**Hand-over note: gripper for machine tending**

I visited an integrator who loads and unloads small lathes with collaborative robots. They want an electric two-finger parallel linkage gripper with 140 mm of jaw travel. One gripper should cover their whole range of parts. We expect to sell 300 a year.

**Work.** Parts weigh up to 3 kg. Each jaw must press with 75 N through rubber-faced attachments (friction at least 0.4). These reach up to 60 mm beyond their middle screw. The full travel, empty, should take no more than 1 s. Stored openings should repeat within 0.2 mm. Expect six grips a minute over two shifts, with no greasing by the operators.

**Surroundings.** Coolant splashes everywhere, so IP55 is required. If the safety circuit cuts the drive supply, the part must stay held. An operator must also be able to free it by hand with no power at all.

**Room and mass.** The robot lifts 5 kg, so the gripper may weigh 2 kg. Without attachments it may be 225 mm wide when open, 250 mm high from the robot's flange at any opening, and 115 mm deep including the cable entry but not the cable's bend.

**Connections.**
- Robot flange: ISO 9409-1-50-4-M6.
- Their attachments: three M5 screws in line, 8 mm apart.
- Drive supply: 24 V DC, 48 W at most, with a separate 24 V control supply.
- Signals: RS-485, four inputs and three outputs, all PNP.
- One cable to the cabinet, which has no space for another controller. Status lamps and a release button belong on the gripper.

**Money.** They compare us with grippers at about €3,500, so our factory cost should stay near €1,400.

**Design reasoning**

**What a 3 kg part asks of the jaws**

Two jaws at 75 N with friction 0.4 hold 2 × 0.4 × 75 = 60 N. The part weighs 29 N, so about 1 g is left for the robot's acceleration. The attachment's middle screw sits 23 mm above the inner finger pin, so the force acts 83 mm above that pin. Each finger must resist 75 × 83 = 6.2 N m of tipping.

**Link length and the slope of the pivots**

Each finger rides on a parallelogram of 76 mm links, which swings from 48.5° outward to 9.9° inward. The drive torque peaks with the links upright: 75 N × 76 mm = 5.7 N m per finger, 11.4 N m in all. Links of 100 mm would need 15 N m. Links of 60 mm on the same base pivots would lie 72° out when open, and their tips would rise 41 mm during closing instead of 26 mm.

The outer pivot lies 14.5 mm outside the inner one and 5.5 mm lower. This slope of 21° is near the middle of the swing, so the two link lines stay at least 13.3 mm apart. The tipping moment then puts at most 6,225 / 13.34 = 467 N into the outer link. A level pair with the same spacing would be only 10.3 mm apart when open, and would put about 606 N there.

**One worm for both fingers**

A motor for each finger would need a second gear train and synchronising. A central screw and nut pushing two 16 mm cranks would need about 16 mm of axial travel plus the nut's length, and more pins. I choose an upright worm between two sectors of a 40-tooth wheel. They turn in opposite directions, their radial forces on the worm cancel, and the worm itself keeps them in step.

The pitch radii are 8 mm for the worm and 16 mm for the sectors, so the shafts stand 24 mm to each side. At module 0.8 the lead angle is 2.9°, which locks at any friction above 0.047. That should hold the part without a brake. A brushless servo with a strain-wave gear would need a brake as well, and the €1,400 aim speaks against it.

**From 0.42 N m to the grip**

The motor is a 42 mm stepper with an encoder. I estimate 0.42 N m at low speed with 2 A peak. At a flank friction of 0.15 the worm mesh passes 0.24 of the power and everything else 0.84, so 0.2 together. Straight onto the worm, the motor would give 0.42 × 40 × 0.2 = 3.4 N m. The worm would need 1.4 N m, and a 57 mm motor that gives it weighs about 1 kg against 0.4 kg. A 4:1 planetary stage makes the ratio 160 and gives 13.4 N m against the 11.4 needed.

In free travel the shafts turn at 78°/s, which is 2,080 rpm at the motor. The 58.4° swing then takes 0.75 s, plus the ramps.

Each sector takes 5.7 N m / 16 mm = 356 N at its teeth, so the worm thrusts with 712 N. Two angular-contact bearings, 6 × 17 × 6, take it either way, and a shim removes their end play. The worm is case-hardened 16MnCr5. The sectors are phosphor bronze, throated so that their teeth bear along lines. I estimate 360 MPa on the flanks.

**Where the water stops**

Of the moving pieces, only the two drive shafts pass through the sealed wall. They are hardened stainless 420, because lip seals run on them. Each turns in two 688 ball bearings, which share about 500 N at the worst angle, fully open. A 3 mm spring pin ties each sector to its 8 mm shaft. It sees 5.7 N m / 8 mm = 712 N per shear face, against 3,160 N.

The six passive pivots lie outside and get wet. They run ungreased in flanged acetal bushes. The most loaded finger pin carries 512 N on two bushes: 512 / (6 × 9) = 9.5 MPa.

**Forks and fingers**

Each link is one forked piece of 7075-T6, 46 mm wide over the head and 24 mm at the finger. The inner link's arms are 5.3 × 9.5 mm. The full 5.7 N m bends the pair to 5,700 / 159 mm³ = 36 MPa. The wide base is meant for side loads when the robot holds the part sideways. Weight and 1 g of acceleration together are 59 N, which puts 29 N × 83 mm = 2.4 N m across each finger's pins, and the bushes' pressure has yet to be worked out.

The finger post is 7.5 × 13 mm. At its lowest M5 hole the stress is 75 × 68 / 75 mm³ = 68 MPa. Notch and fatigue come on top, at 5,760 grips a day, and must be calculated.

**Body, board and robot flange**

The driver board stands upright behind the motor, inside an 86 mm round housing cut to 84 mm from front to back. Its carrier screws to the motor plate, so motor and driver board go in as one unit. A front panel carries the lamps and release button.

The flange's M6 screws lie on a 50 mm circle, directly under the motor, where no key reaches them through a closed gripper. A separate 7075-T6 adapter is therefore bolted to the robot first. The sealed gripper slides over it and takes six M3 screws from the sides.

**Making 300 a year**

Dies for the head and housing would be spread over too few pieces, so these are milled and turned from 6061-T6 and anodised. The gear chamber has 4.5 mm corners, so that a 9 mm cutter can reach its floor about 36 mm down. Small gears are hobbed and the ring gear is broached. Panel plate, board carrier and gaskets are cut flat by laser. Motor, bearings, lip seals, bushes, standard screws, gland and cable plug are bought.

**Leads and cable**

Three short leads from motor, encoder and panel plug into the board. One twelve-core cable leaves through a gland at the rear. No wire crosses a moving joint.

**Assembly and service**

1. Lower the sectors into the head, then fit the shaft bearings and seals from both faces.
2. Add the inner links, push in the drive shafts and pin the sectors.
3. Screw the worm down between the sectors, grease it, and close the palm.
4. Add the outer links and fingers, then the planetary stage from below.
5. Bolt on the motor unit, then fit housing, panel, gland and base.

To free a part without power, one 3 mm hexagon key opens a plug in the palm and turns the worm beneath it. The full swing takes 6.5 turns.

**Check against the brief**

- **Travel:** met, 140 mm. The bare posts close to 12 mm apart, which the attachments take up.
- **Jaw force:** met by calculation, 88 N against 75 N at the worst angle and a friction of 0.15. Motor torque and friction are estimates, so a load cell must confirm it.
- **Payload:** not yet safe. At friction 0.4, a part gripped at its centre of mass and moved with 1 g needs 59 N of the 60 N, where a factor of about 2 against slipping is usual. Attachments for parts over 1.5 kg must also hold by shape, so that the part can't slide out; their form has to be worked out and may add mass.
- **Travel time:** to be tested. There is 0.25 s for the ramps.
- **Repeatability:** to be tested. Tooth play of 0.04 mm is 0.19 mm at a jaw and 0.38 mm between the two, so positions are always approached while closing. If the jaws' weight still shifts them, springs must take up the play.
- **Size:** met. Width is 202 mm of 225, greatest height 220 mm of 250, depth with gland 103 mm of 115.
- **Mass:** met. My aim is 1.6 kg; the estimated pieces add up to 1.76 kg, over that aim but under 2 kg. With a 3 kg part, 0.24 kg of the robot's 5 kg is left for the attachments and the worm's front drive, which must keep to it together.
- **IP55:** to be tested.
- **Holding without drive power:** to be tested under vibration. If the worm creeps, the motor needs a brake.
- **Release by hand:** met only where the part leaves room for a key at the palm. The worm must also be turnable from the front of the head, between the links, behind a second sealed plug; the right-angle drive this takes has to be worked out, and it adds cost.
- **Duty without greasing:** to be tested. Flank wear is the main risk, and the worm bearings' rating needs confirming.
- **Robot flange and attachment screws:** met, with four M6 holes on a 50 mm circle and three M5 threads 8 mm apart.
- **Supply:** met, with the drive limited to 2 A at 24 V, or 48 W; control has its own core.
- **Signals, lamps and release button:** provided; to be tested.
- **Single cable, no outside controller:** met.
- **Cost:** not costed; quotes are needed before release. The stepper, the worm without a brake and the absence of casting tools serve it.

Two trade-offs remain. The fingertips move 26 mm along the gripper's axis during the stroke, which the robot's program must follow; we still have to ask the integrator whether it can. The force for a given current also changes with worm friction, so each gripper is run in and calibrated.

The model that follows has neither the front access to the worm nor the shaped attachments. We can't release the gripper for sale without the first, nor for parts over 1.5 kg without the second.

design.py (build123d, millimetres) builds the pieces and their assembly, and ends with product, the parts list, where each made piece names the folder of its shop programs. Its other words: bodies: what moves as one, the first standing still; joins: how the copies of a body hold; joints: a tree, each at 0 in the pose drawn; after: joints that move first; flexible: thin and springy; stops: copies that meet at the end of a range; loops: pins that close a linkage; couples: gears, screws, belts and cables; cables: drawn only; order: each copy with the way it comes from, and how far; show: about six seconds of the product at work; stands: false if it is held, hung or bolted down; mounted: what a wall, door or bench holds; along: threaded on before the wire is fixed; planet: wheels on a carrier; bends: pressed aside as the other moves; yearly: how many are made in a year; spec: the ratings, loads, sizes and flows of such a product; lead: screwed in along its way; drives: what moves each axis; tools: tool points with their payload; unit: two parts of one bought reducer or screw; harnesses: wires and cables with their ends, holds and runs, cut to length; tolerances: datums, sizes and fits that matter, by piece. Part 1 of 2:

FILE: design.py
"""Sealed electric two-finger gripper, 140 mm stroke: a geared stepper turns a worm between two sectors, which swing two parallelograms."""

from functools import cache
from math import acos, asin, atan, cos, degrees, hypot, pi, radians, sin, sqrt, tan

from build123d import *


LEAD_IN = 0.4  # chamfer at bores, spigots and shaft ends
PITCH = {2.5: 0.45, 3: 0.5, 4: 0.7, 5: 0.8, 6: 1}  # ISO coarse threads
CLEARANCE = {2.5: 2.9, 3: 3.4, 4: 4.5}  # ISO 273 holes
THREAD_H = {2.5: 6, 3: 9, 4: 10, 6: 9}  # blind threads
CORE_H = {d: h + 1.6 * PITCH[d] for d, h in THREAD_H.items()}
REAM_STOCK, REAM_ROOM = 0.2, 0.7  # a blind reamed hole is drilled this much smaller and deeper
END_PLAY = 0.5  # under the end of a dowel or a pilot
GASKET = 0.5  # nitrile sheet under the panel
FOAM, FOAM_GAP = 1.5, 1  # closed-cell nitrile foam under cap and base, free and clamped to a metal stop
COUNTERSINK_D, COUNTERSUNK_HEAD_D = 7, 6.72  # ISO 10642, M3
HEAD_SUNK = (COUNTERSINK_D - COUNTERSUNK_HEAD_D) / 2
JOURNAL_PLAY, SEAT_FIT = 0.008, 0.01  # a ball bearing's g5 journal, which slides in, and its N7 seat

# Linkage; heights count from the end of the spigot that enters the robot's flange
PIVOT_X, PIVOT_Z = 24, 111  # drive shaft
PAIR_X, PAIR_Z = 14.5, -5.5  # from an inner pivot to the outer one
LINK_L, LINK_W = 76, 9.5
OPEN_ANGLE, STROKE = 48.5, 140
KNEE_ANGLE, KNEE_R = 6, 60  # each leg's angle to the line of the pivots
BASE_EYE_R, TIP_EYE_R, NECK_R = 6, 5.6, 4.5
DRIVE_EYE_R = 7.5  # rear eye of the inner link
FORK_W, FORK_GAP, CROTCH, CROTCH_R = 46, 35.4, 37.5, 10
OUTER_GAP, EYE_PAD_RUN = 32.2, 4  # pads inside the outer link's eyes run on the bushes' flanges
FORK_LEAD_FROM, FORK_LEAD_ANGLE = 4, 15  # lead-in at the tip of each arm
TIP_W, RAMP_FROM, RAMP_TO, RAMP_R = 24, 33, 57, 15
SLOT_W, SLOT_DEPTH, SLOT_R = 12.2, 12, 2.2
PIN_D, PIN_PLAY = 6, 0.03
PIN_GROUND_D = PIN_D - 0.01  # g6: the jaws stay parallel within half a degree
REACH_X, REACH_Z = LINK_L * sin(radians(OPEN_ANGLE)), LINK_L * cos(radians(OPEN_ANGLE))
SWING = OPEN_ANGLE - degrees(asin((REACH_X - STROKE / 2) / LINK_L))

# Finger mount, from its inner pin
POST_IN, POST_T, POST_W, POST_TOP = -5, 7.5, 13, 36.3
LEDGE_TIP, LEDGE_LOW, LEDGE_TOP = -10.4, 3.7, 8
WING_TIP, WING_LOW, WING_LAND, WING_R = 13, 1.2, 0.5, 3.2
RELIEF_R, TONGUE_W, BACK_ANGLE = 6.3, 11, 62
JAW_THREAD, JAW_FIRST, JAW_PITCH = 5, 15, 8
JAW_REACH = 60  # the longest attachment, from the middle hole
JAW_HOLES = [JAW_FIRST + k * JAW_PITCH for k in range(3)]

# Housing
BODY_R, BODY_W, BODY_D, BODY_H = 43, 68, 84, 73
FLANGE_T, RUNOUT_R = 1.2, 8  # the side flats run out under the top flange
ROOM_R, ROOM_W, ROOM_FRONT, ROOM_REAR, ROOM_CORNER = 38.5, 45, 33, 37.2, 6.5
BAY_W, BASE_SCREW_Y, LOBE_R = 58, 24, 5  # side bays for screws and motor leads
LUG_T, NOTCH_W, NOTCH_R = 8, 11, 3.2
BODY_SCREWS = [(x, y) for x in (-26, 26) for y in (-11.5, 11.5)]
BODY_DOWELS, DOWEL_D, DOWEL_L, DOWEL_SEAT_D = [(27, 22), (-27, 22)], 3, 8, 2.99  # P7 in the head
SKIRT, SKIRT_Z, RECESS_FRONT = 2.2, 3.2, 35.8  # rim round base plate and adapter, just clear of the mounting face
GLAND_Z, GLAND_THREAD, GLAND_PITCH = 22, 12, 1.5

# Robot adapter, the tool's side of ISO 9409-1-50-4-M6: it is bolted to the robot first, and the sealed gripper is screwed to it from both sides
ADAPTER_T, ADAPTER_PLAY, ADAPTER_LEAD, ADAPTER_BORE = 7.5, 0.03, 0.8, 25
ISO_PCD, ISO_PILOT_D, ISO_PILOT_H, ISO_HOLE_D, ISO_PIN_D = 50, 31.48, 3, 6.6, 6  # the pilot is 31.5 g6
ISO_SINK_D, ISO_SINK_H = 11, 4.3  # for low heads, DIN 7984 M6 x 10
ISO_HOLES = [(ISO_PCD / 2 * cos(radians(a)), ISO_PCD / 2 * sin(radians(a))) for a in (45, 135, 225, 315)]
ISO_PIN = (0, -ISO_PCD / 2)
SIDE_SCREWS_Y, SIDE_SCREW_Z, SIDE_THREAD_H = (-19, 0, 19), 7.5, 6.8

# Base plate, which shuts the housing above the adapter
BASE_T, BASE_PLAY = 2, 0.1
BASE_Z = ISO_PILOT_H + ADAPTER_T
RECESS_H = BASE_Z + BASE_T + FOAM_GAP
BASE_SCREWS = [(s * (ROOM_W / 2 + LOBE_R), t * BASE_SCREW_Y) for s in (-1, 1) for t in (-1, 1)]
LAND_D = 5.6  # the screws clamp metal to metal on these lands
CUP_D, CUP_H, CUP_WALL, CUP_PLAY = 35.5, 2.8, 1.5, 0.5  # the encoder dips into this cup

# Gear head
HEAD_W, HEAD_T, HEAD_TOP = 98, 30, 130.5
RIB_W, RIB_D = 15.5, 40
LENS_R, LENS_CORNER = 66, 3  # the collar in plan
ROOF_EDGE, ROOF_ANGLE, ROOF_R = 80.7, 20, 6
SHOULDER_X, SHOULDER_Z, SHOULDER_ANGLE = 33, 128, 36
SHOULDER_CHAMFER, SIDE_CHAMFER = 4.4, 1.5
CROWN_W = 27  # the raised middle, between the covers
POCKET_L, POCKET_W, POCKET_R, POCKET_FLOOR = 60, 12, 4.5, 92.5  # gear chamber, deep enough to drive the cross pins clear of the shafts
SADDLE_W, SADDLE_TOP = 20, 97.5  # carries the lower worm bearing; the sectors' teeth pass over its corners
WELL_D, THROAT_D = 19, 15
REGISTER_D, REGISTER_PLAY, REGISTER_H = 20, 0.03, 7  # centres the cap
VAULT_W, VAULT_FROM, VAULT_R, VAULT_H = 46, 19.5, 37.3, 6.5  # hollows under the roof
O_RING_BORE, O_RING_CORD, GROOVE_W, GROOVE_H = 78, 1.5, 2.1, 1.15
STOP_R, STOP_SLOT_W, OVERRUN = 11.2, 3.4, 1  # the sector's slot for the stop screw, on which the jaws are homed once, at 0.5 A
STOP_D, STOP_L, STOP_THREAD, STOP_THREAD_L, STOP_KERF = 3, 26, 4, 7, 1

# Palm cap, covers and release plug
CAP_W, CAP_T, CAP_CHAMFER, CAP_CORNER = 33, 6, 1.5, 1.1
CAP_SCREWS = [(x, y) for x in (-10, 10) for y in (-10.3, 10.3)]
CAP_SINK_D, CAP_SINK_H = 5.8, 3.3
CAP_SPIGOT_H, CAP_RELIEF_D = 6, 14
CAP_GASKET_L, CAP_GASKET_W, CAP_GASKET_D = 31, 17.5, 26.6  # it runs inside the screws, which clamp the cap metal to metal
CAP_GASKET_R, CAP_GASKET_PLAY = 2, 0.5
COVER_DROP = 0.1  # the covers lie on metal, this far under the crown, so that the cap seats on the crown alone
COVER_T, COVER_CORNER = HEAD_TOP - SHOULDER_Z - COVER_DROP, 2
COVER_TAPER = SHOULDER_CHAMFER / sin(radians(SHOULDER_ANGLE))
COVER_BOSS_L, COVER_BOSS_H, COVER_PLAY = 9.5, 1.5, 0.1
PLUG_D, PLUG_H, PLUG_SINK_D = 10, 1.5, 10.5
PLUG_THREAD, PLUG_PITCH, PLUG_L, PLUG_LEAD = 8, 0.75, 5.8, 0.5
PLUG_NECK_D, PLUG_NECK_H, PLUG_GLAND_D, PLUG_CORD = 7, 1.5, 8.6, 1
PLUG_SOCKET_H, PLUG_DRILL_H = 2.5, 3.3  # the key for the worm opens the plug too

# Worm gearing
MODULE, TEETH, PRESSURE_ANGLE, BACKLASH = 0.8, 40, 20, 0.04  # 0.19 of play at a jaw
TOOTH_GAIN = 0.2  # the bronze teeth are this much thicker, the steel thread thinner
WHEEL_R = MODULE * TEETH / 2
WORM_R, WORM_LEAD, WORM_L = PIVOT_X - WHEEL_R, pi * MODULE, 15
HELIX_ANGLE = degrees(atan(MODULE / (2 * WORM_R)))  # 2.9 degrees: it locks itself at any friction over 0.047
WORM_ROOT_W = WORM_LEAD / 2 + TOOTH_GAIN - 2.5 * MODULE * tan(radians(PRESSURE_ANGLE))
SECTOR_TEETH, SECTOR_W, SECTOR_BOSS_R, HUB_D, HUB_W = 9, 10, 7, 10.4, 11.6
SECTOR_R = WHEEL_R + 2 * MODULE  # over the rims beside the throat
SECTOR_HEEL_R, SECTOR_HEEL_ANGLE = 13, 15
SECTOR_BACK_ANGLE = 45  # from an end gap to where the back meets the boss, clear of the chamber's round corners at both stops
WORM_BEARING = (6, 17, 6)  # 706 angular contact: bore, outside, width
WORM_JOURNAL_D, WORM_SEAT_D, CAP_SEAT_D = WORM_BEARING[0] - JOURNAL_PLAY, WORM_BEARING[1] - SEAT_FIT, WORM_BEARING[1] + SEAT_FIT  # the cap slides off
SHIM = (11, 17, 0.3)  # DIN 988, picked at assembly to take out the worm's end play
LOWER_SEAT, UPPER_SEAT, COLLAR_D = 94, 129.5, 8.5
WORM_FOOT, WORM_STEP, WORM_TOP = 82, 94.3, 130
FOOT_THREAD, FOOT_AF, FOOT_NECK_D, FOOT_NECK_Z, FOOT_NECK_H = 5, 5.1, 3.8, 85.9, 1.6  # two flats drive the worm, and a nut clamps carrier and bearing to its collar
SOCKET_AF, SOCKET_H, SOCKET_DRILL_H = 3, 3.5, 4.5  # for release by hand
CROSS_PIN_D, CROSS_PIN_L = 3, 14
CROSS_PIN_SHORT = 0.5  # a stepped punch leaves it this short of the boss's underside, so that the longest pin stays inside

# Planetary stage, 4 to 1, between motor and worm
STAGE_MODULE, SUN_TEETH, PLANET_TEETH, PLANET_ANGLES = 0.5, 18, 18, (0, 120, 240)
RING_TEETH, ORBIT_R = SUN_TEETH + 2 * PLANET_TEETH, STAGE_MODULE * (SUN_TEETH + PLANET_TEETH) / 2
GEAR_Z, GEAR_W, GEAR_FLOAT, GEAR_BACKLASH = 75.3, 6, 0.2, 0.025  # each gear has half of a mesh's play
RING_GEAR_D, RING_GEAR_PRESS, RING_GEAR_BORE = 33, 0.07, 26.2  # its tips are shortened, to clear the planets' roots
RING_GEAR_BAND = [-0.01, 0.006]  # 33 u6 in H7, which stays tight in a warm head
SUN_PLAY, PLANET_PLAY, PLANET_PIN_L = 0.02, 0.04, 12
SPIDER_Z, SPIDER_D, SPIDER_T = GEAR_Z + GEAR_W + GEAR_FLOAT, 25, 6  # the planet carrier
NUT_SINK_D, NUT_SINK_H, NUT_AF, NUT_H = 12, 4, 8, 2.5
STAGE_REGISTER_D, STAGE_ROOM_D, STAGE_TOP = 34, 29, 88  # bores in the head's underside

# Shafts, bearings and seals
SHAFT_BEARING = (8, 16, 5)  # 688
SHAFT_SEAT_D, SHAFT_SEAT_Y, SHAFT_SHOULDER_D = SHAFT_BEARING[1] - SEAT_FIT, 7, 14.5  # each outer ring stops on a shoulder, and its seal ring on the outer ring
DRIVE_FLAT, DRIVE_PLAY = 2.5, 0.02  # the front end's flat, from the axis
FLAT_PLAY = 0.04  # across milled flats in a broached hole
DRIVE_HEAD_D, DRIVE_HEAD_AF = 11, 8.2  # the rear end
OUTER_AF = 4.5
CENTRE_D, CENTRE_H = 1.4, 1.2  # centre hole in the front end of each base shaft
OUTER_HEAD_D, PRESS = 7, 0.025  # the outer shaft's head is knurled
RING_TOP, RING_BORE = 17.1, 11  # seal ring
LIP_SEAL, THRUST_WASHER = (8, 12, 3), (8.1, 14, 1)
WASHER_SINK_D, WASHER_SINK_H, SEAL_SINK_H = 14.1, 0.5, 3.7
RING_FOOT = SHAFT_SEAT_Y + SHAFT_BEARING[2]
PIVOT_BUSH, FINGER_BUSH = (8, 8, 12, 1), (7, 4.5, 11, 0.5)  # outside, length, flange, its thickness; acetal, as they run wet
CLIP_T, CLIP_GROOVE_D, CLIP_GROOVE_W, PIN_L = 0.7, 5.7, 0.8, 27.6  # DIN 471, 6 x 0.7
CLIP_AT = TIP_W / 2 + 0.05

# Motor (NEMA 17) and its plate
MOTOR_S, MOTOR_L, MOTOR_CORNER, MOTOR_PILOT_D, MOTOR_PILOT_H, MOTOR_THREAD_H = 42.3, 48.3, 4.5, 22, 2, 4.5
MOTOR_SHAFT_D, MOTOR_SHAFT_L, MOTOR_FLAT, MOTOR_LEADS_Z = 5, 13, 2, -42
MOTOR_SCREWS = [(x, y) for x in (-15.5, 15.5) for y in (-15.5, 15.5)]
ENCODER_D, ENCODER_H = 28, 10
PLATE_S, PLATE_T, PLATE_CORNER, PLATE_BORE, PLATE_SPIGOT_H = 43, 5, 3.2, 11, 2
PLATE_SINK_D, PLATE_SINK_H, PILOT_PLAY = 6, 3.3, 0.04
PLATE_SPIGOT_D = STAGE_REGISTER_D - REGISTER_PLAY
EAR_TIP, EAR_W, EAR_R, EAR_SCREWS = 28.7, 9, 2.1, [(-25.1, 0), (25.1, 0)]
MOTOR_Z = BODY_H - PLATE_T

# Driver board and its carrier
BOARD_T, BOARD_HOLE_D, STANDOFF_D, STANDOFF_L = 1.6, 2.7, 4.2, 4
DRIVER_W, DRIVER_H, DRIVER_Z = 43, 46, 55
DRIVER_HOLES = [(x, y) for x in (-17.5, 17.5) for y in (-9, 19)]
CARRIER_T, CARRIER_W, CARRIER_LOW, CARRIER_TOP = 1.5, 43.6, -14, 23.5
CARRIER_SCREWS = [(x, MOTOR_Z + PLATE_T / 2 - DRIVER_Z) for x in (-8, 8)]
PAD, PAD_AT = (9, 16, 3), (-14, 4)  # gap filler behind the H-bridges

# Panel
PANEL_W, PANEL_H, PANEL_R, PANEL_Z, PANEL_FACE = 31.6, 53, 3.5, 40.5, 40
PANEL_T, OVERLAY_T, PANEL_PLAY = 2, 0.25, 0.2
PANEL_SEAT = PANEL_FACE - PANEL_T - GASKET
LAMPS = [(0, 21), (-7.5, -5), (0, -5), (7.5, -5), (0, -15)]
LENS_D, LENS_RIM, DOME_D, DOME_H = 6, 0.4, 4, 0.5
STEM_D, STEM_L, STEM_PLAY = 3, 3.7, 0.1
KEY_AT, KEY_D, KEY_T, KEY_DISH_D, KEY_DISH_H = (0, 8.3), 10.4, 0.8, 8.8, 0.3
KEY_HOLE_D, KEY_PLAY, KEY_FLANGE_T, KEY_NOSE_D = 13, 0.3, 0.5, 4  # its flange lies under the overlay, its nose on the gasket
PANEL_STANDOFF_L, SWITCH_H, SWITCH_TRAVEL = 5, 1.9, 0.25
KEY_STOP_D, KEY_OVERTRAVEL = 10, 0.15  # a shoulder in the plate stops the key; the gasket takes up the overtravel
KEY_TRAVEL = PANEL_STANDOFF_L - PANEL_T - GASKET - SWITCH_H + SWITCH_TRAVEL + KEY_OVERTRAVEL
WINDOW_W, WINDOW_H, PANEL_BOARD_W, PANEL_BOARD_H = 25, 47, 24, 46
PANEL_HOLES = [(x, y) for x in (-8, 8) for y in (-16, 16)]

CABLE_D = 5
GLAND_H, GLAND_L, GLAND_AF = 19, 6, 14
CONNECTOR_D, CONNECTOR_L, CONNECTOR_AT, CONNECTOR_ANGLE = 18, 55, (67.5, 132), 30
BOOT_D, BOOT_L, INSERT_D, INSERT_L = 16, 6, 11.5, 8

# Nets in the order of each socket's pins
SUPPLY_NETS = ("+24V", "GND", "RS485A", "RS485B", "IN1", "IN2", "IN3", "IN4", "+24VC", "OUT1", "OUT2", "OUT3")
MOTOR_NETS = ("MB1", "MB2", "MA2", "MA1")
ENCODER_NETS = ("+5V", "GND", "EA+", "EA-", "EB+", "EB-")
PANEL_NETS = ("+3V3", "GND", "SDA", "SCL")

UP = (Align.CENTER, Align.CENTER, Align.MIN)
DOWN = (Align.CENTER, Align.CENTER, Align.MAX)


# ---------------------------------------------------------------- places and common features

def above(points, z):
    return [Pos(x, y, z) for x, y in points]


def below(points, z):
    return [Pos(x, y, z) * Rot(180, 0, 0) for x, y in points]


def facing(side, x, y, z):
    """A place y from the middle that looks to the front (side -1) or the rear (side 1)."""
    return Pos(x, side * y, z) * Rot(-90 * side, 0, 0)


def side_screws(x):
    """The adapter's screws, x from the middle, looking outward."""
    return [Pos(s * x, y, SIDE_SCREW_Z) * Rot(0, 90 * s, 0) for s in (1, -1) for y in SIDE_SCREWS_Y]


def seat(d, depth):
    """A bore with its lead-in."""
    Cylinder(d / 2, depth, align=DOWN, mode=Mode.SUBTRACT)
    Cone(d / 2, d / 2 + LEAD_IN, LEAD_IN, align=DOWN, mode=Mode.SUBTRACT)


def pin_hole(d, depth):
    """A blind reamed hole with its drilled end."""
    seat(d, depth)
    Hole((round(d, 1) - REAM_STOCK) / 2, depth + REAM_ROOM)


def tapped(d, shorter=0):
    """A blind thread with its core hole."""
    Cylinder(d / 2, THREAD_H[d] - shorter, align=DOWN, mode=Mode.SUBTRACT)
    Cylinder((d - PITCH[d]) / 2, CORE_H[d] - shorter, align=DOWN, mode=Mode.SUBTRACT)


def countersunk(depth):
    """For ISO 10642, M3."""
    CounterSinkHole(CLEARANCE[3] / 2, COUNTERSINK_D / 2, depth, counter_sink_angle=90)


def half_section(*points):
    """The outline of a turned piece, from (diameter, z) corners."""
    with BuildSketch(Plane.XZ) as outline:
        with BuildLine():
            Polyline(*[(d / 2, z) for d, z in points], close=True)
        make_face()
    return outline.sketch


def polar(r, angle):
    return r * cos(radians(angle)), r * sin(radians(angle))


# ---------------------------------------------------------------- housing and base

def base_outline(play=0):
    """That far inside the skirt; the front is cut back behind the panel, which also keys the adapter."""
    rear = BODY_D / 2 - SKIRT
    with BuildSketch() as outline:
        Circle(BODY_R - SKIRT - play)
        with Locations((0, (rear - RECESS_FRONT) / 2)):
            Rectangle(BODY_W - 2 * (SKIRT + play), RECESS_FRONT + rear - 2 * play, mode=Mode.INTERSECT)
        fillet(outline.vertices(), ROOM_CORNER)
    return outline.sketch


def room_outline():
    """The room for motor and boards."""
    with BuildSketch() as outline:
        with Locations((0, (ROOM_REAR - ROOM_FRONT) / 2)):
            Rectangle(ROOM_W, ROOM_FRONT + ROOM_REAR)
        fillet(outline.vertices().group_by(Axis.Y)[0], ROOM_CORNER)
        Circle(ROOM_R, mode=Mode.INTERSECT)
        fillet([v for v in outline.vertices() if v.Y > 0], ROOM_CORNER)
    return outline.sketch


def lower_room():
    """Below the lugs it has a bay to each side, between four lobes for the base screws."""
    with BuildSketch() as outline:
        add(room_outline())
        Rectangle(BAY_W, 2 * BASE_SCREW_Y)
        with Locations(BASE_SCREWS):
            Circle(LOBE_R, mode=Mode.SUBTRACT)
        fillet([v for v in outline.vertices() if abs(v.X) > BAY_W / 2 - 0.01], ROOM_CORNER)
    return outline.sketch


def upper_room():
    """Between the lugs it has notches for the motor plate's ears."""
    with BuildSketch() as outline:
        add(room_outline())
        RectangleRounded(BAY_W, NOTCH_W, NOTCH_R)
    return outline.sketch


def side_flats():
    """What is milled off the round at both sides, seen from the front."""
    with BuildSketch(Plane.XZ) as cut:
        with Locations([(s * (BODY_W / 2 + 2 * RUNOUT_R), BODY_H - FLANGE_T) for s in (-1, 1)]):
            RectangleRounded(4 * RUNOUT_R, 2 * BODY_H, RUNOUT_R, align=(Align.CENTER, Align.MAX))
    return cut.sketch


def panel_recess():
    with BuildSketch(Plane.XZ.offset(PANEL_SEAT)) as recess:
        with Locations((0, PANEL_Z)):
            RectangleRounded(PANEL_W + 2 * PANEL_PLAY, PANEL_H + 2 * PANEL_PLAY, PANEL_R + PANEL_PLAY)
    return recess.sketch


def panel_window():
    with BuildSketch(Plane.XZ) as window:
        with Locations((0, PANEL_Z)):
            RectangleRounded(WINDOW_W, WINDOW_H, PANEL_R)
    return window.sketch


def make_housing():
    with BuildPart() as housing:
        with BuildSketch(Plane.XY.offset(SKIRT_Z)):
            Circle(BODY_R)
            Rectangle(3 * BODY_R, BODY_D, mode=Mode.INTERSECT)
        extrude(amount=BODY_H - SKIRT_Z)
        extrude(side_flats(), BODY_R, both=True, mode=Mode.SUBTRACT)
        extrude(base_outline(), RECESS_H, mode=Mode.SUBTRACT)
        chamfer(housing.faces().sort_by(Axis.Z)[0].inner_wires()[0].edges(), LEAD_IN)
        extrude(lower_room(), BODY_H - LUG_T, mode=Mode.SUBTRACT)
        extrude(upper_room(), BODY_H, mode=Mode.SUBTRACT)
        extrude(panel_recess(), BODY_R - PANEL_SEAT, mode=Mode.SUBTRACT)
        extrude(panel_window(), BODY_R, mode=Mode.SUBTRACT)
        with Locations(facing(1, 0, BODY_D / 2, GLAND_Z)):
            Hole(GLAND_THREAD / 2, GLAND_L)
        with Locations(above(BODY_SCREWS, BODY_H)):
            Hole(CLEARANCE[3] / 2, LUG_T)
        with Locations(above(BODY_DOWELS, BODY_H)):
            pin_hole(DOWEL_D + REGISTER_PLAY, DOWEL_L / 2 + END_PLAY)
        with Locations(below(BASE_SCREWS, RECESS_H)):
            tapped(3)
        with Locations(side_screws(BODY_W / 2)):
            countersunk(SKIRT)
    return housing.part


def make_robot_adapter():
    with BuildPart() as adapter:
        extrude(Pos(0, 0, ISO_PILOT_H) * base_outline(ADAPTER_PLAY), ADAPTER_T)
        chamfer(adapter.edges().group_by(Axis.Z)[-1], ADAPTER_LEAD)
        Cylinder(ISO_PILOT_D / 2, ISO_PILOT_H, align=UP)
        chamfer(adapter.edges().sort_by(Axis.Z)[0], LEAD_IN)
        with Locations((0, 0, BASE_Z)):
            CounterBoreHole(ADAPTER_BORE / 2, CUP_D / 2 + CUP_PLAY, ISO_SINK_H)
        with Locations(above(ISO_HOLES, BASE_Z)):
            CounterBoreHole(ISO_HOLE_D / 2, ISO_SINK_D / 2, ISO_SINK_H)
        with Locations(below([ISO_PIN], ISO_PILOT_H)):
            seat(ISO_PIN_D, ADAPTER_T)
        with Locations(side_screws(BODY_W / 2 - SKIRT - ADAPTER_PLAY)):
            tapped(3, THREAD_H[3] - SIDE_THREAD_H)
    return adapter.part


def make_base_plate():
    with BuildPart() as base:
        extrude(base_outline(BASE_PLAY), BASE_T)
        with Locations(BASE_SCREWS):
            Cylinder(LAND_D / 2, BASE_T + FOAM_GAP, align=UP)
        Cylinder(CUP_D / 2, CUP_H, align=DOWN)
        with Locations((0, 0, BASE_T)):
            Hole(CUP_D / 2 - CUP_WALL, BASE_T + CUP_H - CUP_WALL)
        with Locations(below(BASE_SCREWS, 0)):
            countersunk(BASE_T + FOAM_GAP)
    return base.part


def make_base_gasket():
    with BuildPart() as gasket:
        extrude(base_outline(BASE_PLAY), FOAM)
        extrude(lower_room(), FOAM, mode=Mode.SUBTRACT)
        with Locations(BASE_SCREWS):
            Hole(LAND_D / 2 + BASE_PLAY)
    return gasket.part


# ---------------------------------------------------------------- gear head

def collar_outline():
    with BuildSketch() as outline:
        Rectangle(HEAD_W, BODY_D)
        for side in (-1, 1):
            with Locations((0, side * (LENS_R - BODY_R))):
                Circle(LENS_R, mode=Mode.INTERSECT)
        fillet([v for v in outline.vertices() if abs(v.X) > BODY_R], LENS_CORNER)
    return outline.sketch


def roof_z(y):
    return ROOF_EDGE + (BODY_D / 2 - y) * tan(radians(ROOF_ANGLE))


def head_profile(depth, inset=0):
    """Seen from the side: an upright of that depth, blended into the roof."""
    wall, eaves, drop, top = depth / 2 - inset, BODY_R + 2, inset / cos(radians(ROOF_ANGLE)), HEAD_TOP + CAP_T
    with BuildSketch(Plane.YZ) as profile:
        half = [(eaves, BODY_H), (eaves, roof_z(eaves) - drop), (wall, roof_z(wall) - drop), (wall, top)]
        Polygon(*half, *[(-y, z) for y, z in half[::-1]], align=None)
        fillet(profile.vertices().group_by(Axis.Y)[-2], ROOF_R + inset)
    return profile.sketch


def shoulder_z(x):
    return SHOULDER_Z - (x - SHOULDER_X) * tan(radians(SHOULDER_ANGLE))


def head_front():
    """Seen from the front: crown, cover seats and shoulders."""
    side = HEAD_W / 2 + 1
    with BuildSketch(Plane.XZ) as profile:
        half = [(side, BODY_H), (side, shoulder_z(side)), (SHOULDER_X, SHOULDER_Z), (CROWN_W / 2, SHOULDER_Z), (CROWN_W / 2, HEAD_TOP)]
        Polygon(*half, *[(-x, z) for x, z in half[::-1]], align=None)
    return profile.sketch


def vault_outline():
    with BuildSketch() as outline:
        Circle(VAULT_R)
        Rectangle(VAULT_W, BODY_D, mode=Mode.INTERSECT)
        Rectangle(BODY_D, 2 * VAULT_FROM, mode=Mode.SUBTRACT)
        fillet(outline.vertices(), POCKET_R)
    return outline.sketch


def chamber_outline():
    with BuildSketch() as outline:
        RectangleRounded(POCKET_L, POCKET_W, POCKET_R)
        Circle(WELL_D / 2)
    return outline.sketch


def sump_outline():
    """The chamber's deep ends, in which the sectors swing."""
    with BuildSketch() as outline:
        with GridLocations((POCKET_L + SADDLE_W) / 2, 0, 2, 1):
            RectangleRounded((POCKET_L - SADDLE_W) / 2, POCKET_W, POCKET_R)
    return outline.sketch


def make_gear_head():
    side_at, tall = HEAD_W / 2 - SIDE_CHAMFER, HEAD_TOP - BODY_H
    with BuildPart() as head:
        extrude(head_profile(HEAD_T), side_at, both=True)
        for s in (-1, 1):  # chamfered side edges
            loft([Pos(s * side_at) * head_profile(HEAD_T), Pos(s * HEAD_W / 2) * head_profile(HEAD_T, SIDE_CHAMFER)], ruled=True)
        extrude(head_profile(RIB_D), RIB_W / 2, both=True)
        extrude(head_front(), BODY_R, both=True, mode=Mode.INTERSECT)
        extrude(collar_outline(), HEAD_TOP, mode=Mode.INTERSECT)
        with Locations((0, 0, BODY_H)):
            Cone(BODY_R, BODY_R + tall, tall, align=UP, mode=Mode.INTERSECT)
        for s in (-1, 1):  # chamfered shoulders
            run, fall = polar(1, SHOULDER_ANGLE)
            with BuildSketch(Plane((s * SHOULDER_X, 0, SHOULDER_Z), x_dir=(0, s, 0), z_dir=(s * run, 0, -fall))):
                with GridLocations(HEAD_T, 0, 2, 1):
                    RegularPolygon(SHOULDER_CHAMFER, 4)
            extrude(amount=PIVOT_X, both=True, mode=Mode.SUBTRACT)

        extrude(Pos(0, 0, SADDLE_TOP) * chamber_outline(), tall, mode=Mode.SUBTRACT)
        extrude(Pos(0, 0, POCKET_FLOOR) * sump_outline(), SADDLE_TOP - POCKET_FLOOR, mode=Mode.SUBTRACT)
        with Locations((0, 0, HEAD_TOP)):
            seat(REGISTER_D, REGISTER_H)
            Hole(THROAT_D / 2)
        with Locations((0, 0, SADDLE_TOP)):
            seat(WORM_SEAT_D, SADDLE_TOP - LOWER_SEAT)
        with Locations(above(CAP_SCREWS, HEAD_TOP)):
            tapped(3)

        with Locations(both_faces(HEAD_T / 2, INNER)):
            seat(SHAFT_SEAT_D, HEAD_T / 2 - SHAFT_SEAT_Y)
            Hole(SHAFT_SHOULDER_D / 2, HEAD_T / 2)
        with Locations(both_faces(HEAD_T / 2, OUTER)):
            seat(PIVOT_BUSH[0], HEAD_T / 2)
        with Locations([facing(1, s * (PIVOT_X - STOP_R), HEAD_T / 2, PIVOT_Z) for s in (-1, 1)]):
            pin_hole(STOP_D + PIN_PLAY, STOP_L + END_PLAY)
            Hole(STOP_THREAD / 2, HEAD_T / 2)

        extrude(Pos(0, 0, BODY_H) * vault_outline(), VAULT_H, mode=Mode.SUBTRACT)
        with BuildSketch(Plane.XY.offset(BODY_H)):  # O-ring groove
            Circle((O_RING_BORE + O_RING_CORD + GROOVE_W) / 2)
            Circle((O_RING_BORE + O_RING_CORD - GROOVE_W) / 2, mode=Mode.SUBTRACT)
        extrude(amount=GROOVE_H, mode=Mode.SUBTRACT)
        with Locations(below([(0, 0)], BODY_H)):
            seat(STAGE_REGISTER_D, GEAR_Z - BODY_H)
            Hole(STAGE_ROOM_D / 2, STAGE_TOP - BODY_H)
        with Locations(below([(0, 0)], GEAR_Z)):
            seat(RING_GEAR_D, GEAR_W)
        with Locations(below(BODY_SCREWS, BODY_H)):
            tapped(3)
        with Locations(below(EAR_SCREWS, BODY_H)):
            tapped(4)
        with Locations(below(BODY_DOWELS, BODY_H)):
            pin_hole(DOWEL_SEAT_D, DOWEL_L / 2)
    return head.part


def cap_outline():
    with BuildSketch() as outline:
        Rectangle(CAP_W, HEAD_T)
        Rectangle(RIB_W, RIB_D)
        corners = [v for v in outline.vertices() if abs(v.X) < RIB_W and abs(v.Y) < RIB_D / 2 - 1]
        fillet(corners, CAP_CORNER)  # the cutter's radius beside the rib
    return outline.sketch


def cap_gasket_outline(play=0):
    """Round the spigot, and out onto both covers."""
    with BuildSketch() as outline:
        RectangleRounded(CAP_GASKET_L + play, CAP_GASKET_W + play, CAP_GASKET_R)
        Circle((CAP_GASKET_D + play) / 2)
    return outline.sketch


def make_palm_cap():
    with BuildPart() as cap:
        extrude(cap_outline(), CAP_T)
        ends = cap.edges().group_by(Axis.Z)[-1].sort_by(Axis.X)
        chamfer([ends[0], ends[-1]], CAP_CHAMFER)
        extrude(cap_gasket_outline(CAP_GASKET_PLAY), FOAM_GAP, mode=Mode.SUBTRACT)
        with Locations((0, 0, FOAM_GAP)):
            Cylinder((REGISTER_D - REGISTER_PLAY) / 2, CAP_SPIGOT_H + FOAM_GAP, align=DOWN)
        chamfer(cap.edges().sort_by(Axis.Z)[0], LEAD_IN)
        with Locations(below([(0, 0)], -CAP_SPIGOT_H)):
            seat(CAP_SEAT_D, UPPER_SEAT + SHIM[2] - HEAD_TOP + CAP_SPIGOT_H)
            Hole(CAP_RELIEF_D / 2, CAP_SPIGOT_H)
        with Locations((0, 0, CAP_T)):
            CounterBoreHole(PLUG_THREAD / 2, PLUG_SINK_D / 2, PLUG_H)
        with Locations((0, 0, CAP_T - PLUG_H)):
            seat(PLUG_GLAND_D, PLUG_NECK_H)
        with Locations(above(CAP_SCREWS, CAP_T)):
            CounterBoreHole(CLEARANCE[3] / 2, CAP_SINK_D / 2, CAP_SINK_H)
    return cap.part


def make_cap_gasket():
    with BuildPart() as gasket:
        with BuildSketch():
            add(cap_gasket_outline())
            Circle((REGISTER_D + CAP_GASKET_PLAY) / 2, mode=Mode.SUBTRACT)
            with Locations(CAP_SCREWS):
                Circle(CLEARANCE[3] / 2, mode=Mode.SUBTRACT)
        extrude(amount=FOAM)
    return gasket.part


def cover_outline():
    half = [(SHOULDER_X, HEAD_T / 2 - SHOULDER_CHAMFER), (SHOULDER_X - COVER_TAPER, HEAD_T / 2), (CROWN_W / 2 + COVER_PLAY, HEAD_T / 2)]
    with BuildSketch() as outline:
        Polygon(*half, *[(x, -y) for x, y in half[::-1]], align=None)
        fillet([v for v in outline.vertices() if v.X > CAP_W / 2], COVER_CORNER)
    return outline.sketch


def cover_boss_outline():
    """Locates the cover in the chamber's end."""
    with BuildSketch() as outline:
        with Locations(((POCKET_L - COVER_BOSS_L) / 2 - COVER_PLAY, 0)):
            RectangleRounded(COVER_BOSS_L, POCKET_W - 2 * COVER_PLAY, POCKET_R)
    return outline.sketch


def make_shoulder_cover():
    with BuildPart() as cover:
        extrude(cover_outline(), COVER_T)
        extrude(cover_boss_outline(), -COVER_BOSS_H)
        chamfer(cover.edges().group_by(Axis.Z)[0], LEAD_IN)
    return cover.part


def socket_outline(z):
    with BuildSketch(Plane.XY.offset(z)) as socket:
        RegularPolygon((SOCKET_AF + PIN_PLAY) / 2, 6, major_radius=False)  # for a hexagon key, ISO 2936
    return socket.sketch


def make_release_plug():
    neck = -PLUG_H - PLUG_NECK_H
    with BuildPart() as plug:
        revolve(half_section((0, 0), (PLUG_D - 2 * LEAD_IN, 0), (PLUG_D, -LEAD_IN), (PLUG_D, -PLUG_H), (PLUG_NECK_D, -PLUG_H), (PLUG_NECK_D, neck),
                             (PLUG_THREAD, neck), (PLUG_THREAD, PLUG_LEAD - PLUG_L), (PLUG_THREAD - 2 * PLUG_LEAD, -PLUG_L), (0, -PLUG_L)), Axis.Z)
        extrude(socket_outline(0), -PLUG_SOCKET_H, mode=Mode.SUBTRACT)
        Hole(SOCKET_AF / 2, PLUG_DRILL_H)
    return plug.part


def stop_screw_profile(stock=0):
    """(diameter, z) from the tip up to the slotted end."""
    pin, c = STOP_D - PIN_PLAY + stock, LEAD_IN
    return [(pin - 2 * c, -STOP_L), (pin, c - STOP_L), (pin, -STOP_THREAD_L), (STOP_THREAD, c - STOP_THREAD_L), (STOP_THREAD, -c), (STOP_THREAD - 2 * c, 0)]


def make_stop_screw():
    with BuildPart() as screw:
        revolve(half_section((0, -STOP_L), *stop_screw_profile(), (0, 0)), Axis.Z)
        Box(2 * STOP_THREAD, STOP_KERF, 2 * STOP_KERF, mode=Mode.SUBTRACT)
    return screw.part


def make_seal_ring():
    with BuildPart() as ring:
        Cylinder((SHAFT_BEARING[1] + PRESS) / 2, RING_TOP - RING_FOOT, align=DOWN)
        chamfer(ring.edges().filter_by(GeomType.CIRCLE), LEAD_IN)
        CounterBoreHole(RING_BORE / 2, WASHER_SINK_D / 2, WASHER_SINK_H)
        with Locations((0, 0, -WASHER_SINK_H)):
            seat(LIP_SEAL[1], SEAL_SINK_H - WASHER_SINK_H)
    return ring.part


# ---------------------------------------------------------------- gearing

def worm_profile(stock=0):
    """(diameter, z) from the foot up, z from the mesh; stock is left on the journals for grinding."""
    journal, tip, c, pitch = WORM_JOURNAL_D + stock, 2 * (WORM_R + MODULE), LEAD_IN, PITCH[FOOT_THREAD]
    foot, step, top = WORM_FOOT - PIVOT_Z, FOOT_NECK_Z + FOOT_NECK_H - PIVOT_Z, WORM_TOP - PIVOT_Z
    low, high = LOWER_SEAT + WORM_BEARING[2] - PIVOT_Z, UPPER_SEAT - WORM_BEARING[2] - PIVOT_Z
    end, root = WORM_L / 2, 2 * WORM_R - 3 * MODULE
    cone = end + (root - COLLAR_D) / 2
    return [(FOOT_THREAD - pitch, foot), (FOOT_THREAD, foot + pitch / 2), (FOOT_THREAD, step), (journal - 2 * c, step),
            (journal, step + c), (journal, low), (COLLAR_D, low), (COLLAR_D, -cone), (root, -end), (tip, 1 - end),
            (tip, end - 1), (root, end), (COLLAR_D, cone), (COLLAR_D, high), (journal, high), (journal, top - c), (journal - 2 * c, top)]


def make_worm():
    root, out = WORM_R - 1.25 * MODULE, WORM_R + 1.25 * MODULE
    mouth = WORM_LEAD + 2 * TOOTH_GAIN - WORM_ROOT_W
    with BuildPart() as turn:  # one turn of the groove
        with BuildLine():
            Helix(WORM_LEAD, WORM_LEAD, WORM_R)
        with BuildSketch(Plane.XZ):
            Polygon((root, -WORM_ROOT_W / 2), (out, -mouth / 2), (out, mouth / 2), (root, WORM_ROOT_W / 2), align=None)
        sweep(is_frenet=True)
    with BuildPart() as worm:
        revolve(half_section((0, WORM_FOOT - PIVOT_Z), *worm_profile(), (0, WORM_TOP - PIVOT_Z)), Axis.Z)
        for k in range(-4, 4):
            add(Pos(0, 0, k * WORM_LEAD) * turn.part, mode=Mode.SUBTRACT)
        with BuildSketch(Plane.XY.offset(FOOT_NECK_Z - PIVOT_Z)):  # thread relief
            Circle(FOOT_THREAD)
            Circle(FOOT_NECK_D / 2, mode=Mode.SUBTRACT)
        extrude(amount=FOOT_NECK_H, mode=Mode.SUBTRACT)
        with Locations([(0, s * (FOOT_AF - FLAT_PLAY + COLLAR_D) / 2, WORM_STEP - PIVOT_Z) for s in (-1, 1)]):
            Box(COLLAR_D, COLLAR_D, WORM_STEP - WORM_FOOT, align=DOWN, mode=Mode.SUBTRACT)
        extrude(socket_outline(WORM_TOP - PIVOT_Z), -SOCKET_H, mode=Mode.SUBTRACT)
        with Locations((0, 0, WORM_TOP - PIVOT_Z)):
            Hole(SOCKET_AF / 2, SOCKET_DRILL_H)
    return worm.part


def gap_flank(z, side):
    """(x, y) from the root outward: the flank that the worm's thread generates at z from the sector's middle, in the gap about +X."""
    rise, lean, tip = MODULE / 2, tan(radians(PRESSURE_ANGLE)), WORM_R + MODULE
    half, deepest = (WORM_LEAD / 2 - TOOTH_GAIN + BACKLASH) / 2, PIVOT_X - sqrt(tip**2 - z**2)
    thread = lambda r: rise * asin(z / r) + side * (half - (r - WORM_R) * lean)
    points = [(PIVOT_X - sqrt((tip + 0.2 * MODULE) ** 2 - z**2), thread(tip))]
    for k in range(5):
        x = deepest + (SECTOR_R - deepest) * k / 4
        r = hypot(PIVOT_X - x, z)
        y = (WHEEL_R - x) / (rise * z / r**2 + side * lean * (PIVOT_X - x) / r)  # here the thread's normal meets the pitch line
        points.append(polar(hypot(x, y), degrees(atan(y / x) - (y - thread(r)) / WHEEL_R)))
    return points


def tooth_gap(z):
    lower, upper = gap_flank(z, -1), gap_flank(z, 1)
    with BuildSketch(Plane.XY.offset(z)) as gap:
        with BuildLine():
            Polyline(upper[1], upper[0], lower[0], lower[1])
            Spline(*lower[1:])
            Polyline(lower[-1], (SECTOR_R + 2 * MODULE, 0), upper[-1])
            Spline(*upper[:0:-1])
        make_face()
    return gap.sketch


def gap_angles(timing):
    return [timing + (k - 1.5) * 360 / TEETH for k in range(SECTOR_TEETH + 1)]


def sector_outline(timing):
    """The blank: a boss and an arc."""
    first, *_, last = gap_angles(timing)
    tip, rim = SECTOR_R, WHEEL_R - 2 * MODULE
    flank = [(tip, 0), (rim, 0), (SECTOR_HEEL_R, SECTOR_HEEL_ANGLE), (SECTOR_BOSS_R, SECTOR_BACK_ANGLE)]
    upper, lower = [polar(r, last + a) for r, a in flank], [polar(r, first - a) for r, a in flank]
    with BuildSketch() as outline:
        with BuildLine():
            ThreePointArc(lower[0], (tip, 0), upper[0])
            Polyline(*upper)
            ThreePointArc(upper[-1], (-SECTOR_BOSS_R, 0), lower[-1])
            Polyline(*lower[::-1])
        make_face()
    return outline.sketch


def stop_slot():
    """The stop pin runs here."""
    with BuildSketch() as slot:
        with BuildLine(mode=Mode.PRIVATE) as track:
            CenterArc((0, 0), STOP_R, -OVERRUN, SWING + 2 * OVERRUN)
        SlotArc(track.wire(), STOP_SLOT_W)
    return slot.sketch


def sector(timing):
    """The worm stands on +X when the jaws are open; timing is the angle from there to the second tooth."""
    with BuildPart() as gap:  # it wraps round the worm, so that the flanks bear along lines
        loft([tooth_gap(k * HUB_W / 9) for k in range(-4, 5)])
    with BuildPart() as wheel:
        extrude(sector_outline(timing), SECTOR_W / 2, both=True)
        Torus(PIVOT_X, WORM_R - MODULE, rotation=(0, 0, 180), mode=Mode.SUBTRACT)  # the throat
        Cylinder(HUB_D / 2, HUB_W)
        with Locations([Rot(0, 0, a) for a in gap_angles(timing)]):
            add(gap.part, mode=Mode.SUBTRACT)
        extrude(stop_slot(), SECTOR_W, both=True, mode=Mode.SUBTRACT)
        with Locations(above([(0, 0)], HUB_W / 2) + below([(0, 0)], -HUB_W / 2)):
            seat(SHAFT_BEARING[0] + DRIVE_PLAY, HUB_W)
        Cylinder(CROSS_PIN_D / 2, 4 * SECTOR_BOSS_R, rotation=(90, 0, 0), mode=Mode.SUBTRACT)
    return wheel.part


LEFT_TIMING = 180 / TEETH  # a single thread stands half a pitch higher on the other side


def make_right_sector():
    return sector(0)


def make_left_sector():
    return sector(LEFT_TIMING)


def gear_outline(teeth, root, tip, play):
    """Involute teeth of the planetary stage between two radii, the first on +X, each thinner by play."""
    pitch_r = STAGE_MODULE * teeth / 2
    base = pitch_r * cos(radians(PRESSURE_ANGLE))
    involute = lambda r: tan(acos(base / r)) - acos(base / r)
    half = lambda r: degrees((pi * STAGE_MODULE / 2 - play) / (2 * pitch_r) + involute(pitch_r) - involute(max(r, base)))
    start = max(root, base)
    flank = [polar(r, half(r)) for r in (root - STAGE_MODULE, start, (2 * start + tip) / 3, tip)]
    other = [(x, -y) for x, y in flank]
    with BuildSketch() as tooth:
        with BuildLine():
            ThreePointArc(*flank[1:])
            RadiusArc(flank[-1], other[-1], tip)
            ThreePointArc(*other[:0:-1])
            Polyline(other[1], other[0], flank[0], flank[1])
        make_face()
    with BuildSketch() as outline:
        Circle(root)
        with PolarLocations(0, teeth):
            add(tooth.sketch)
    return outline.sketch


def gear_blank_profile(d):
    """(diameter, z) from the top down."""
    return [(d - 2 * LEAD_IN, GEAR_W), (d, GEAR_W - LEAD_IN), (d, LEAD_IN), (d - 2 * LEAD_IN, 0)]


def pinion(teeth):
    """Without its bore; the ends of the teeth are chamfered, to slide into mesh."""
    tip = STAGE_MODULE * (teeth / 2 + 1)
    with BuildPart() as gear:
        extrude(gear_outline(teeth, tip - 2.25 * STAGE_MODULE, tip + GEAR_FLOAT / 2, GEAR_BACKLASH), GEAR_W)
        revolve(half_section((0, GEAR_W), *gear_blank_profile(2 * tip), (0, 0)), Axis.Z, mode=Mode.INTERSECT)
    return gear.part


def sun_hole():
    return flatted_hole(MOTOR_SHAFT_D + SUN_PLAY, MOTOR_SHAFT_D, MOTOR_FLAT + SUN_PLAY / 2, -90)


def make_sun_gear():
    with BuildPart() as sun:
        add(pinion(SUN_TEETH))
        extrude(sun_hole(), GEAR_W, mode=Mode.SUBTRACT)
    return sun.part


def make_planet_gear():
    with BuildPart() as planet:
        add(pinion(PLANET_TEETH))
        with Locations((0, 0, GEAR_W)):
            seat(DOWEL_D + PLANET_PLAY, GEAR_W)
    return planet.part


def ring_gear_hole():
    return gear_outline(RING_TEETH, RING_GEAR_BORE / 2, STAGE_MODULE * (RING_TEETH / 2 + 1.25), -GEAR_BACKLASH)


def make_ring_gear():
    with BuildPart() as ring:
        revolve(half_section((0, GEAR_W), *gear_blank_profile(RING_GEAR_D + RING_GEAR_PRESS), (0, 0)), Axis.Z)
        extrude(ring_gear_hole(), GEAR_W, mode=Mode.SUBTRACT)
    return ring.part


def spider_profile():
    """(diameter, z) from the hub's end down."""
    top, c = LOWER_SEAT - SPIDER_Z, LEAD_IN
    return [(COLLAR_D, top), (COLLAR_D, top - END_PLAY), (THROAT_D - 2, top - 3), (THROAT_D - 2, SPIDER_T),
            (SPIDER_D - 2 * c, SPIDER_T), (SPIDER_D, SPIDER_T - c), (SPIDER_D, 0)]


def spider_hole():
    return flatted_hole(WORM_BEARING[0], FOOT_AF / 2, FOOT_AF / 2, 0)


def make_planet_carrier():
    top = LOWER_SEAT - SPIDER_Z
    with BuildPart() as spider:
        revolve(half_section((0, top), *spider_profile(), (0, 0)), Axis.Z)
        extrude(spider_hole(), top, mode=Mode.SUBTRACT)
        with Locations(below([(0, 0)], 0)):
            Hole(NUT_SINK_D / 2, NUT_SINK_H)
        with Locations(below([polar(ORBIT_R, a) for a in PLANET_ANGLES], 0)):
            seat(DOWEL_SEAT_D, SPIDER_T)
    return spider.part


def front_flat(at, step):
    """What is milled off a shaft's front end, seen along the flat, with its lead-in."""
    end = FORK_W / 2
    with BuildSketch(Plane.YZ) as cut:
        Polygon((at, step), (PIN_D, step), (PIN_D, end), (at - LEAD_IN, end), (at, end - LEAD_IN), align=None)
    return cut.sketch


def shaft_section(profile):
    return half_section((0, FORK_W / 2 - CENTRE_H), (CENTRE_D, FORK_W / 2), *profile, (0, -FORK_W / 2))


def drive_shaft_profile(stock=0):
    """(diameter, z) from the front end back."""
    end, step, c = FORK_W / 2, FORK_GAP / 2, LEAD_IN
    nose, journal, head = PIN_D - DRIVE_PLAY + stock, SHAFT_BEARING[0] - JOURNAL_PLAY + stock, DRIVE_HEAD_D - DRIVE_PLAY + stock
    return [(nose - 2 * c, end), (nose, end - c), (nose, step), (journal - 2 * c, step), (journal, step - 2 * c), (journal, -step),
            (head - 2 * c, -step), (head, -step - c), (head, c - end), (head - 2 * c, -end)]


CROSS_PIN_ANGLE = OPEN_ANGLE + KNEE_ANGLE  # from the flats, so that the pin stands upright when the jaws are open


@cache
def make_right_drive_shaft():
    arm = (FORK_W - FORK_GAP) / 2
    with BuildPart() as shaft:
        revolve(shaft_section(drive_shaft_profile()), Axis.Z)
        extrude(front_flat(DRIVE_FLAT - FLAT_PLAY / 2, FORK_GAP / 2), PIN_D, both=True, mode=Mode.SUBTRACT)
        with Locations([(0, s * (DRIVE_HEAD_AF - FLAT_PLAY + PIN_D) / 2, -FORK_GAP / 2) for s in (-1, 1)]):
            Box(DRIVE_HEAD_D, PIN_D, arm, align=DOWN, mode=Mode.SUBTRACT)
        with Locations([Rot(0, 0, CROSS_PIN_ANGLE + a) * Pos(SHAFT_BEARING[0] / 2) * Rot(0, 90, 0) for a in (0, 180)]):  # countersunk, as it passes a seal's lip
            CounterSinkHole(CROSS_PIN_D / 2, CROSS_PIN_D / 2 + LEAD_IN, SHAFT_BEARING[0], counter_sink_angle=90)
    return shaft.part


def make_left_drive_shaft():
    with BuildPart() as shaft:
        add(make_right_drive_shaft())
        mirror(about=Plane.YZ, mode=Mode.REPLACE)
    return shaft.part


def outer_shaft_profile(stock=0):
    end, step, c = FORK_W / 2, OUTER_GAP / 2, LEAD_IN
    journal, head = PIN_GROUND_D + stock, OUTER_HEAD_D + PRESS
    return [(journal - 2 * c, end), (journal, end - c), (journal, -step), (head, -step - c), (head, c - end), (head - 2 * c, -end)]


def make_outer_shaft():
    with BuildPart() as shaft:
        revolve(shaft_section(outer_shaft_profile()), Axis.Z)
        for hand in HANDS:
            extrude(hand * front_flat((OUTER_AF - PIN_PLAY) / 2, OUTER_GAP / 2), PIN_D, both=True, mode=Mode.SUBTRACT)
    return shaft.part

def motor_plate_outline():
    with BuildSketch() as outline:
        RectangleRounded(PLATE_S, PLATE_S, PLATE_CORNER)
        Rectangle(2 * EAR_TIP, EAR_W)
        fillet([v for v in outline.vertices() if abs(v.Y) < EAR_W], EAR_R)
    return outline.sketch


def make_motor_plate():
    with BuildPart() as plate:
        extrude(motor_plate_outline(), PLATE_T)
        Cylinder(PLATE_SPIGOT_D / 2, PLATE_T + PLATE_SPIGOT_H, align=UP)
        chamfer(plate.edges().sort_by(Axis.Z)[-1], LEAD_IN)
        Hole(PLATE_BORE / 2)
        with Locations(below([(0, 0)], 0)):
            seat(MOTOR_PILOT_D + PILOT_PLAY, MOTOR_PILOT_H + END_PLAY)
        with Locations(above(MOTOR_SCREWS, PLATE_T)):
            CounterBoreHole(CLEARANCE[3] / 2, PLATE_SINK_D / 2, PLATE_SINK_H)
        with Locations(EAR_SCREWS):
            Hole(CLEARANCE[4] / 2)
        with Locations([facing(1, x, PLATE_S / 2, PLATE_T / 2) for x, _ in CARRIER_SCREWS]):
            tapped(2.5)
    return plate.part


# ---------------------------------------------------------------- links and fingers

def link_outline(base_eye_r):
    """Seen along the pins: the base pivot at the origin, the finger pivot on +X."""
    knee, half = -LINK_L / 2 * tan(radians(KNEE_ANGLE)), LINK_W / 2 / cos(radians(KNEE_ANGLE))
    with BuildSketch() as outline:
        Polygon((0, -half), (LINK_L / 2, knee - half), (LINK_L, -half), (LINK_L, half), (LINK_L / 2, knee + half), (0, half), align=None)
        fillet(outline.vertices().group_by(Axis.X)[1], KNEE_R)
        Circle(base_eye_r)
        with Locations(Pos(LINK_L, 0) * Rot(0, 0, 180)):
            Circle(TIP_EYE_R)
        fillet([v for v in outline.vertices() if 0 < min(v.X, LINK_L - v.X) < base_eye_r], NECK_R)
    return outline.sketch


def fork_outline(eye_gap):
    """Seen across the pins: wide over the head, narrow and slotted at the finger."""
    start, end = -DRIVE_EYE_R - 1, LINK_L + TIP_EYE_R + 1
    whole = lambda *half: [*half, *[(x, -z) for x, z in half[::-1]]]
    flare = BASE_EYE_R * tan(radians(FORK_LEAD_ANGLE))
    with BuildSketch(Plane.XZ) as outline:
        Polygon(*whole((end, TIP_W / 2), (RAMP_TO, TIP_W / 2), (RAMP_FROM, FORK_W / 2), (start, FORK_W / 2)), align=None)
        fillet([v for v in outline.vertices() if 0 < v.X < LINK_L], RAMP_R)
        pads = [(BASE_EYE_R + EYE_PAD_RUN, FORK_GAP / 2), (BASE_EYE_R, eye_gap / 2)] if eye_gap < FORK_GAP else []
        Polygon(*whole((CROTCH, FORK_GAP / 2), *pads, (-FORK_LEAD_FROM, eye_gap / 2), (-FORK_LEAD_FROM - BASE_EYE_R, eye_gap / 2 + flare)), align=None, mode=Mode.SUBTRACT)
        fillet([v for v in outline.vertices() if v.X > 0 and abs(abs(v.Y) - FORK_GAP / 2) < 0.01], CROTCH_R)
        Polygon(*whole((LINK_L + FORK_LEAD_FROM + BASE_EYE_R, SLOT_W / 2 + flare), (LINK_L + FORK_LEAD_FROM, SLOT_W / 2), (LINK_L - SLOT_DEPTH, SLOT_W / 2)), align=None, mode=Mode.SUBTRACT)
        fillet([v for v in outline.vertices() if abs(v.X - LINK_L + SLOT_DEPTH) < 0.01], SLOT_R)
    return outline.sketch


def flatted_hole(d, low, high, angle):
    """A round hole with a flat at each of two distances from its axis."""
    with BuildSketch() as hole:
        Circle(d / 2)
        with Locations(Rot(0, 0, angle) * Pos(0, (high - low) / 2)):
            Rectangle(2 * d, low + high, mode=Mode.INTERSECT)
    return hole.sketch


def drive_front_hole():
    return flatted_hole(PIN_D, PIN_D, DRIVE_FLAT, -KNEE_ANGLE)


def drive_rear_hole():
    return flatted_hole(DRIVE_HEAD_D, DRIVE_HEAD_AF / 2, DRIVE_HEAD_AF / 2, -KNEE_ANGLE)


def outer_front_hole():
    return flatted_hole(PIN_D, OUTER_AF / 2, OUTER_AF / 2, KNEE_ANGLE)


def fork(rear_eye_r, eye_gap):
    """A link without its base holes; +Z is the front."""
    with BuildPart() as link:
        extrude(link_outline(BASE_EYE_R), FORK_W)
        extrude(link_outline(rear_eye_r), -FORK_W)
        extrude(fork_outline(eye_gap), FORK_W, both=True, mode=Mode.INTERSECT)
        with Locations(above([(LINK_L, 0)], TIP_W / 2) + below([(LINK_L, 0)], -TIP_W / 2)):
            seat(PIN_D, TIP_W / 2)
    return link.part


@cache
def make_right_inner_link():
    with BuildPart() as link:
        add(fork(DRIVE_EYE_R, FORK_GAP))
        extrude(drive_front_hole(), FORK_W, mode=Mode.SUBTRACT)
        extrude(drive_rear_hole(), -FORK_W, mode=Mode.SUBTRACT)
        chamfer(link.faces().sort_by(Axis.Z)[0].inner_wires()[0].edges(), LEAD_IN)
    return link.part


@cache
def make_right_outer_link():
    with BuildPart() as link:
        add(fork(BASE_EYE_R, OUTER_GAP))
        extrude(outer_front_hole(), FORK_W, mode=Mode.SUBTRACT)
        with Locations(below([(0, 0)], -FORK_W / 2)):
            seat(OUTER_HEAD_D, FORK_W / 2)
    return link.part


def make_left_inner_link():
    with BuildPart() as link:
        add(make_right_inner_link())
        mirror(about=Plane.XY, mode=Mode.REPLACE)
    return link.part


def make_left_outer_link():
    with BuildPart() as link:
        add(make_right_outer_link())
        mirror(about=Plane.XY, mode=Mode.REPLACE)
    return link.part


def finger_outline():
    """Seen along the pins: the inner pin at the origin, +X outward, +Y up."""
    post_out, slant = POST_IN + POST_T, degrees(atan(PAIR_Z / PAIR_X))
    back_x, back_y = polar(TIP_EYE_R, BACK_ANGLE)
    with BuildSketch() as outline:
        Polygon((0, 0), (PAIR_X, PAIR_Z), (PAIR_X + back_x, PAIR_Z + back_y), (WING_TIP, WING_LOW + WING_LAND), (post_out, LEDGE_TOP), (post_out, POST_TOP), (POST_IN, POST_TOP),
                (POST_IN, LEDGE_TOP), (LEDGE_TIP, LEDGE_TOP), (LEDGE_TIP, LEDGE_LOW), (0, LEDGE_LOW), align=None)
        with Locations((PAIR_X / 2, PAIR_Z / 2)):
            SlotCenterToCenter(sqrt(PAIR_X**2 + PAIR_Z**2), 2 * TIP_EYE_R, rotation=slant)
        Rectangle(2 * TIP_EYE_R, LEDGE_LOW, align=(Align.CENTER, Align.MIN))
        fillet(outline.vertices().sort_by_distance((post_out, LEDGE_TOP, 0))[0], WING_R)
        fillet(outline.vertices().sort_by_distance((-TIP_EYE_R, LEDGE_LOW, 0))[0], WING_R)
    return outline.sketch


def ledge_outline():
    """The part that is as wide as the links, and arches over their eyes."""
    with BuildSketch() as outline:
        Polygon((LEDGE_TIP, LEDGE_LOW), (0, LEDGE_LOW), (0, WING_LOW), (WING_TIP, WING_LOW), (WING_TIP, LEDGE_TOP), (LEDGE_TIP, LEDGE_TOP), align=None)
        add(finger_outline(), mode=Mode.INTERSECT)
        Circle(RELIEF_R, mode=Mode.SUBTRACT)
    return outline.sketch


def post_outline():
    """The part that the jaw is screwed to."""
    with BuildSketch() as outline:
        add(finger_outline())
        with Locations((0, LEDGE_TOP)):
            Rectangle(POST_TOP, POST_TOP, align=(Align.CENTER, Align.MIN), mode=Mode.INTERSECT)
    return outline.sketch


def make_finger_mount():
    with BuildPart() as finger:
        extrude(finger_outline(), TONGUE_W / 2, both=True)
        extrude(ledge_outline(), TIP_W / 2, both=True)
        extrude(post_outline(), POST_W / 2, both=True)
        pins = [(0, 0), (PAIR_X, PAIR_Z)]
        with Locations(above(pins, TONGUE_W / 2) + below(pins, -TONGUE_W / 2)):
            seat(FINGER_BUSH[0], TONGUE_W / 2)
        with Locations([Pos(POST_IN, y) * Rot(0, -90, 0) for y in JAW_HOLES]):
            Hole(JAW_THREAD / 2)
    return finger.part
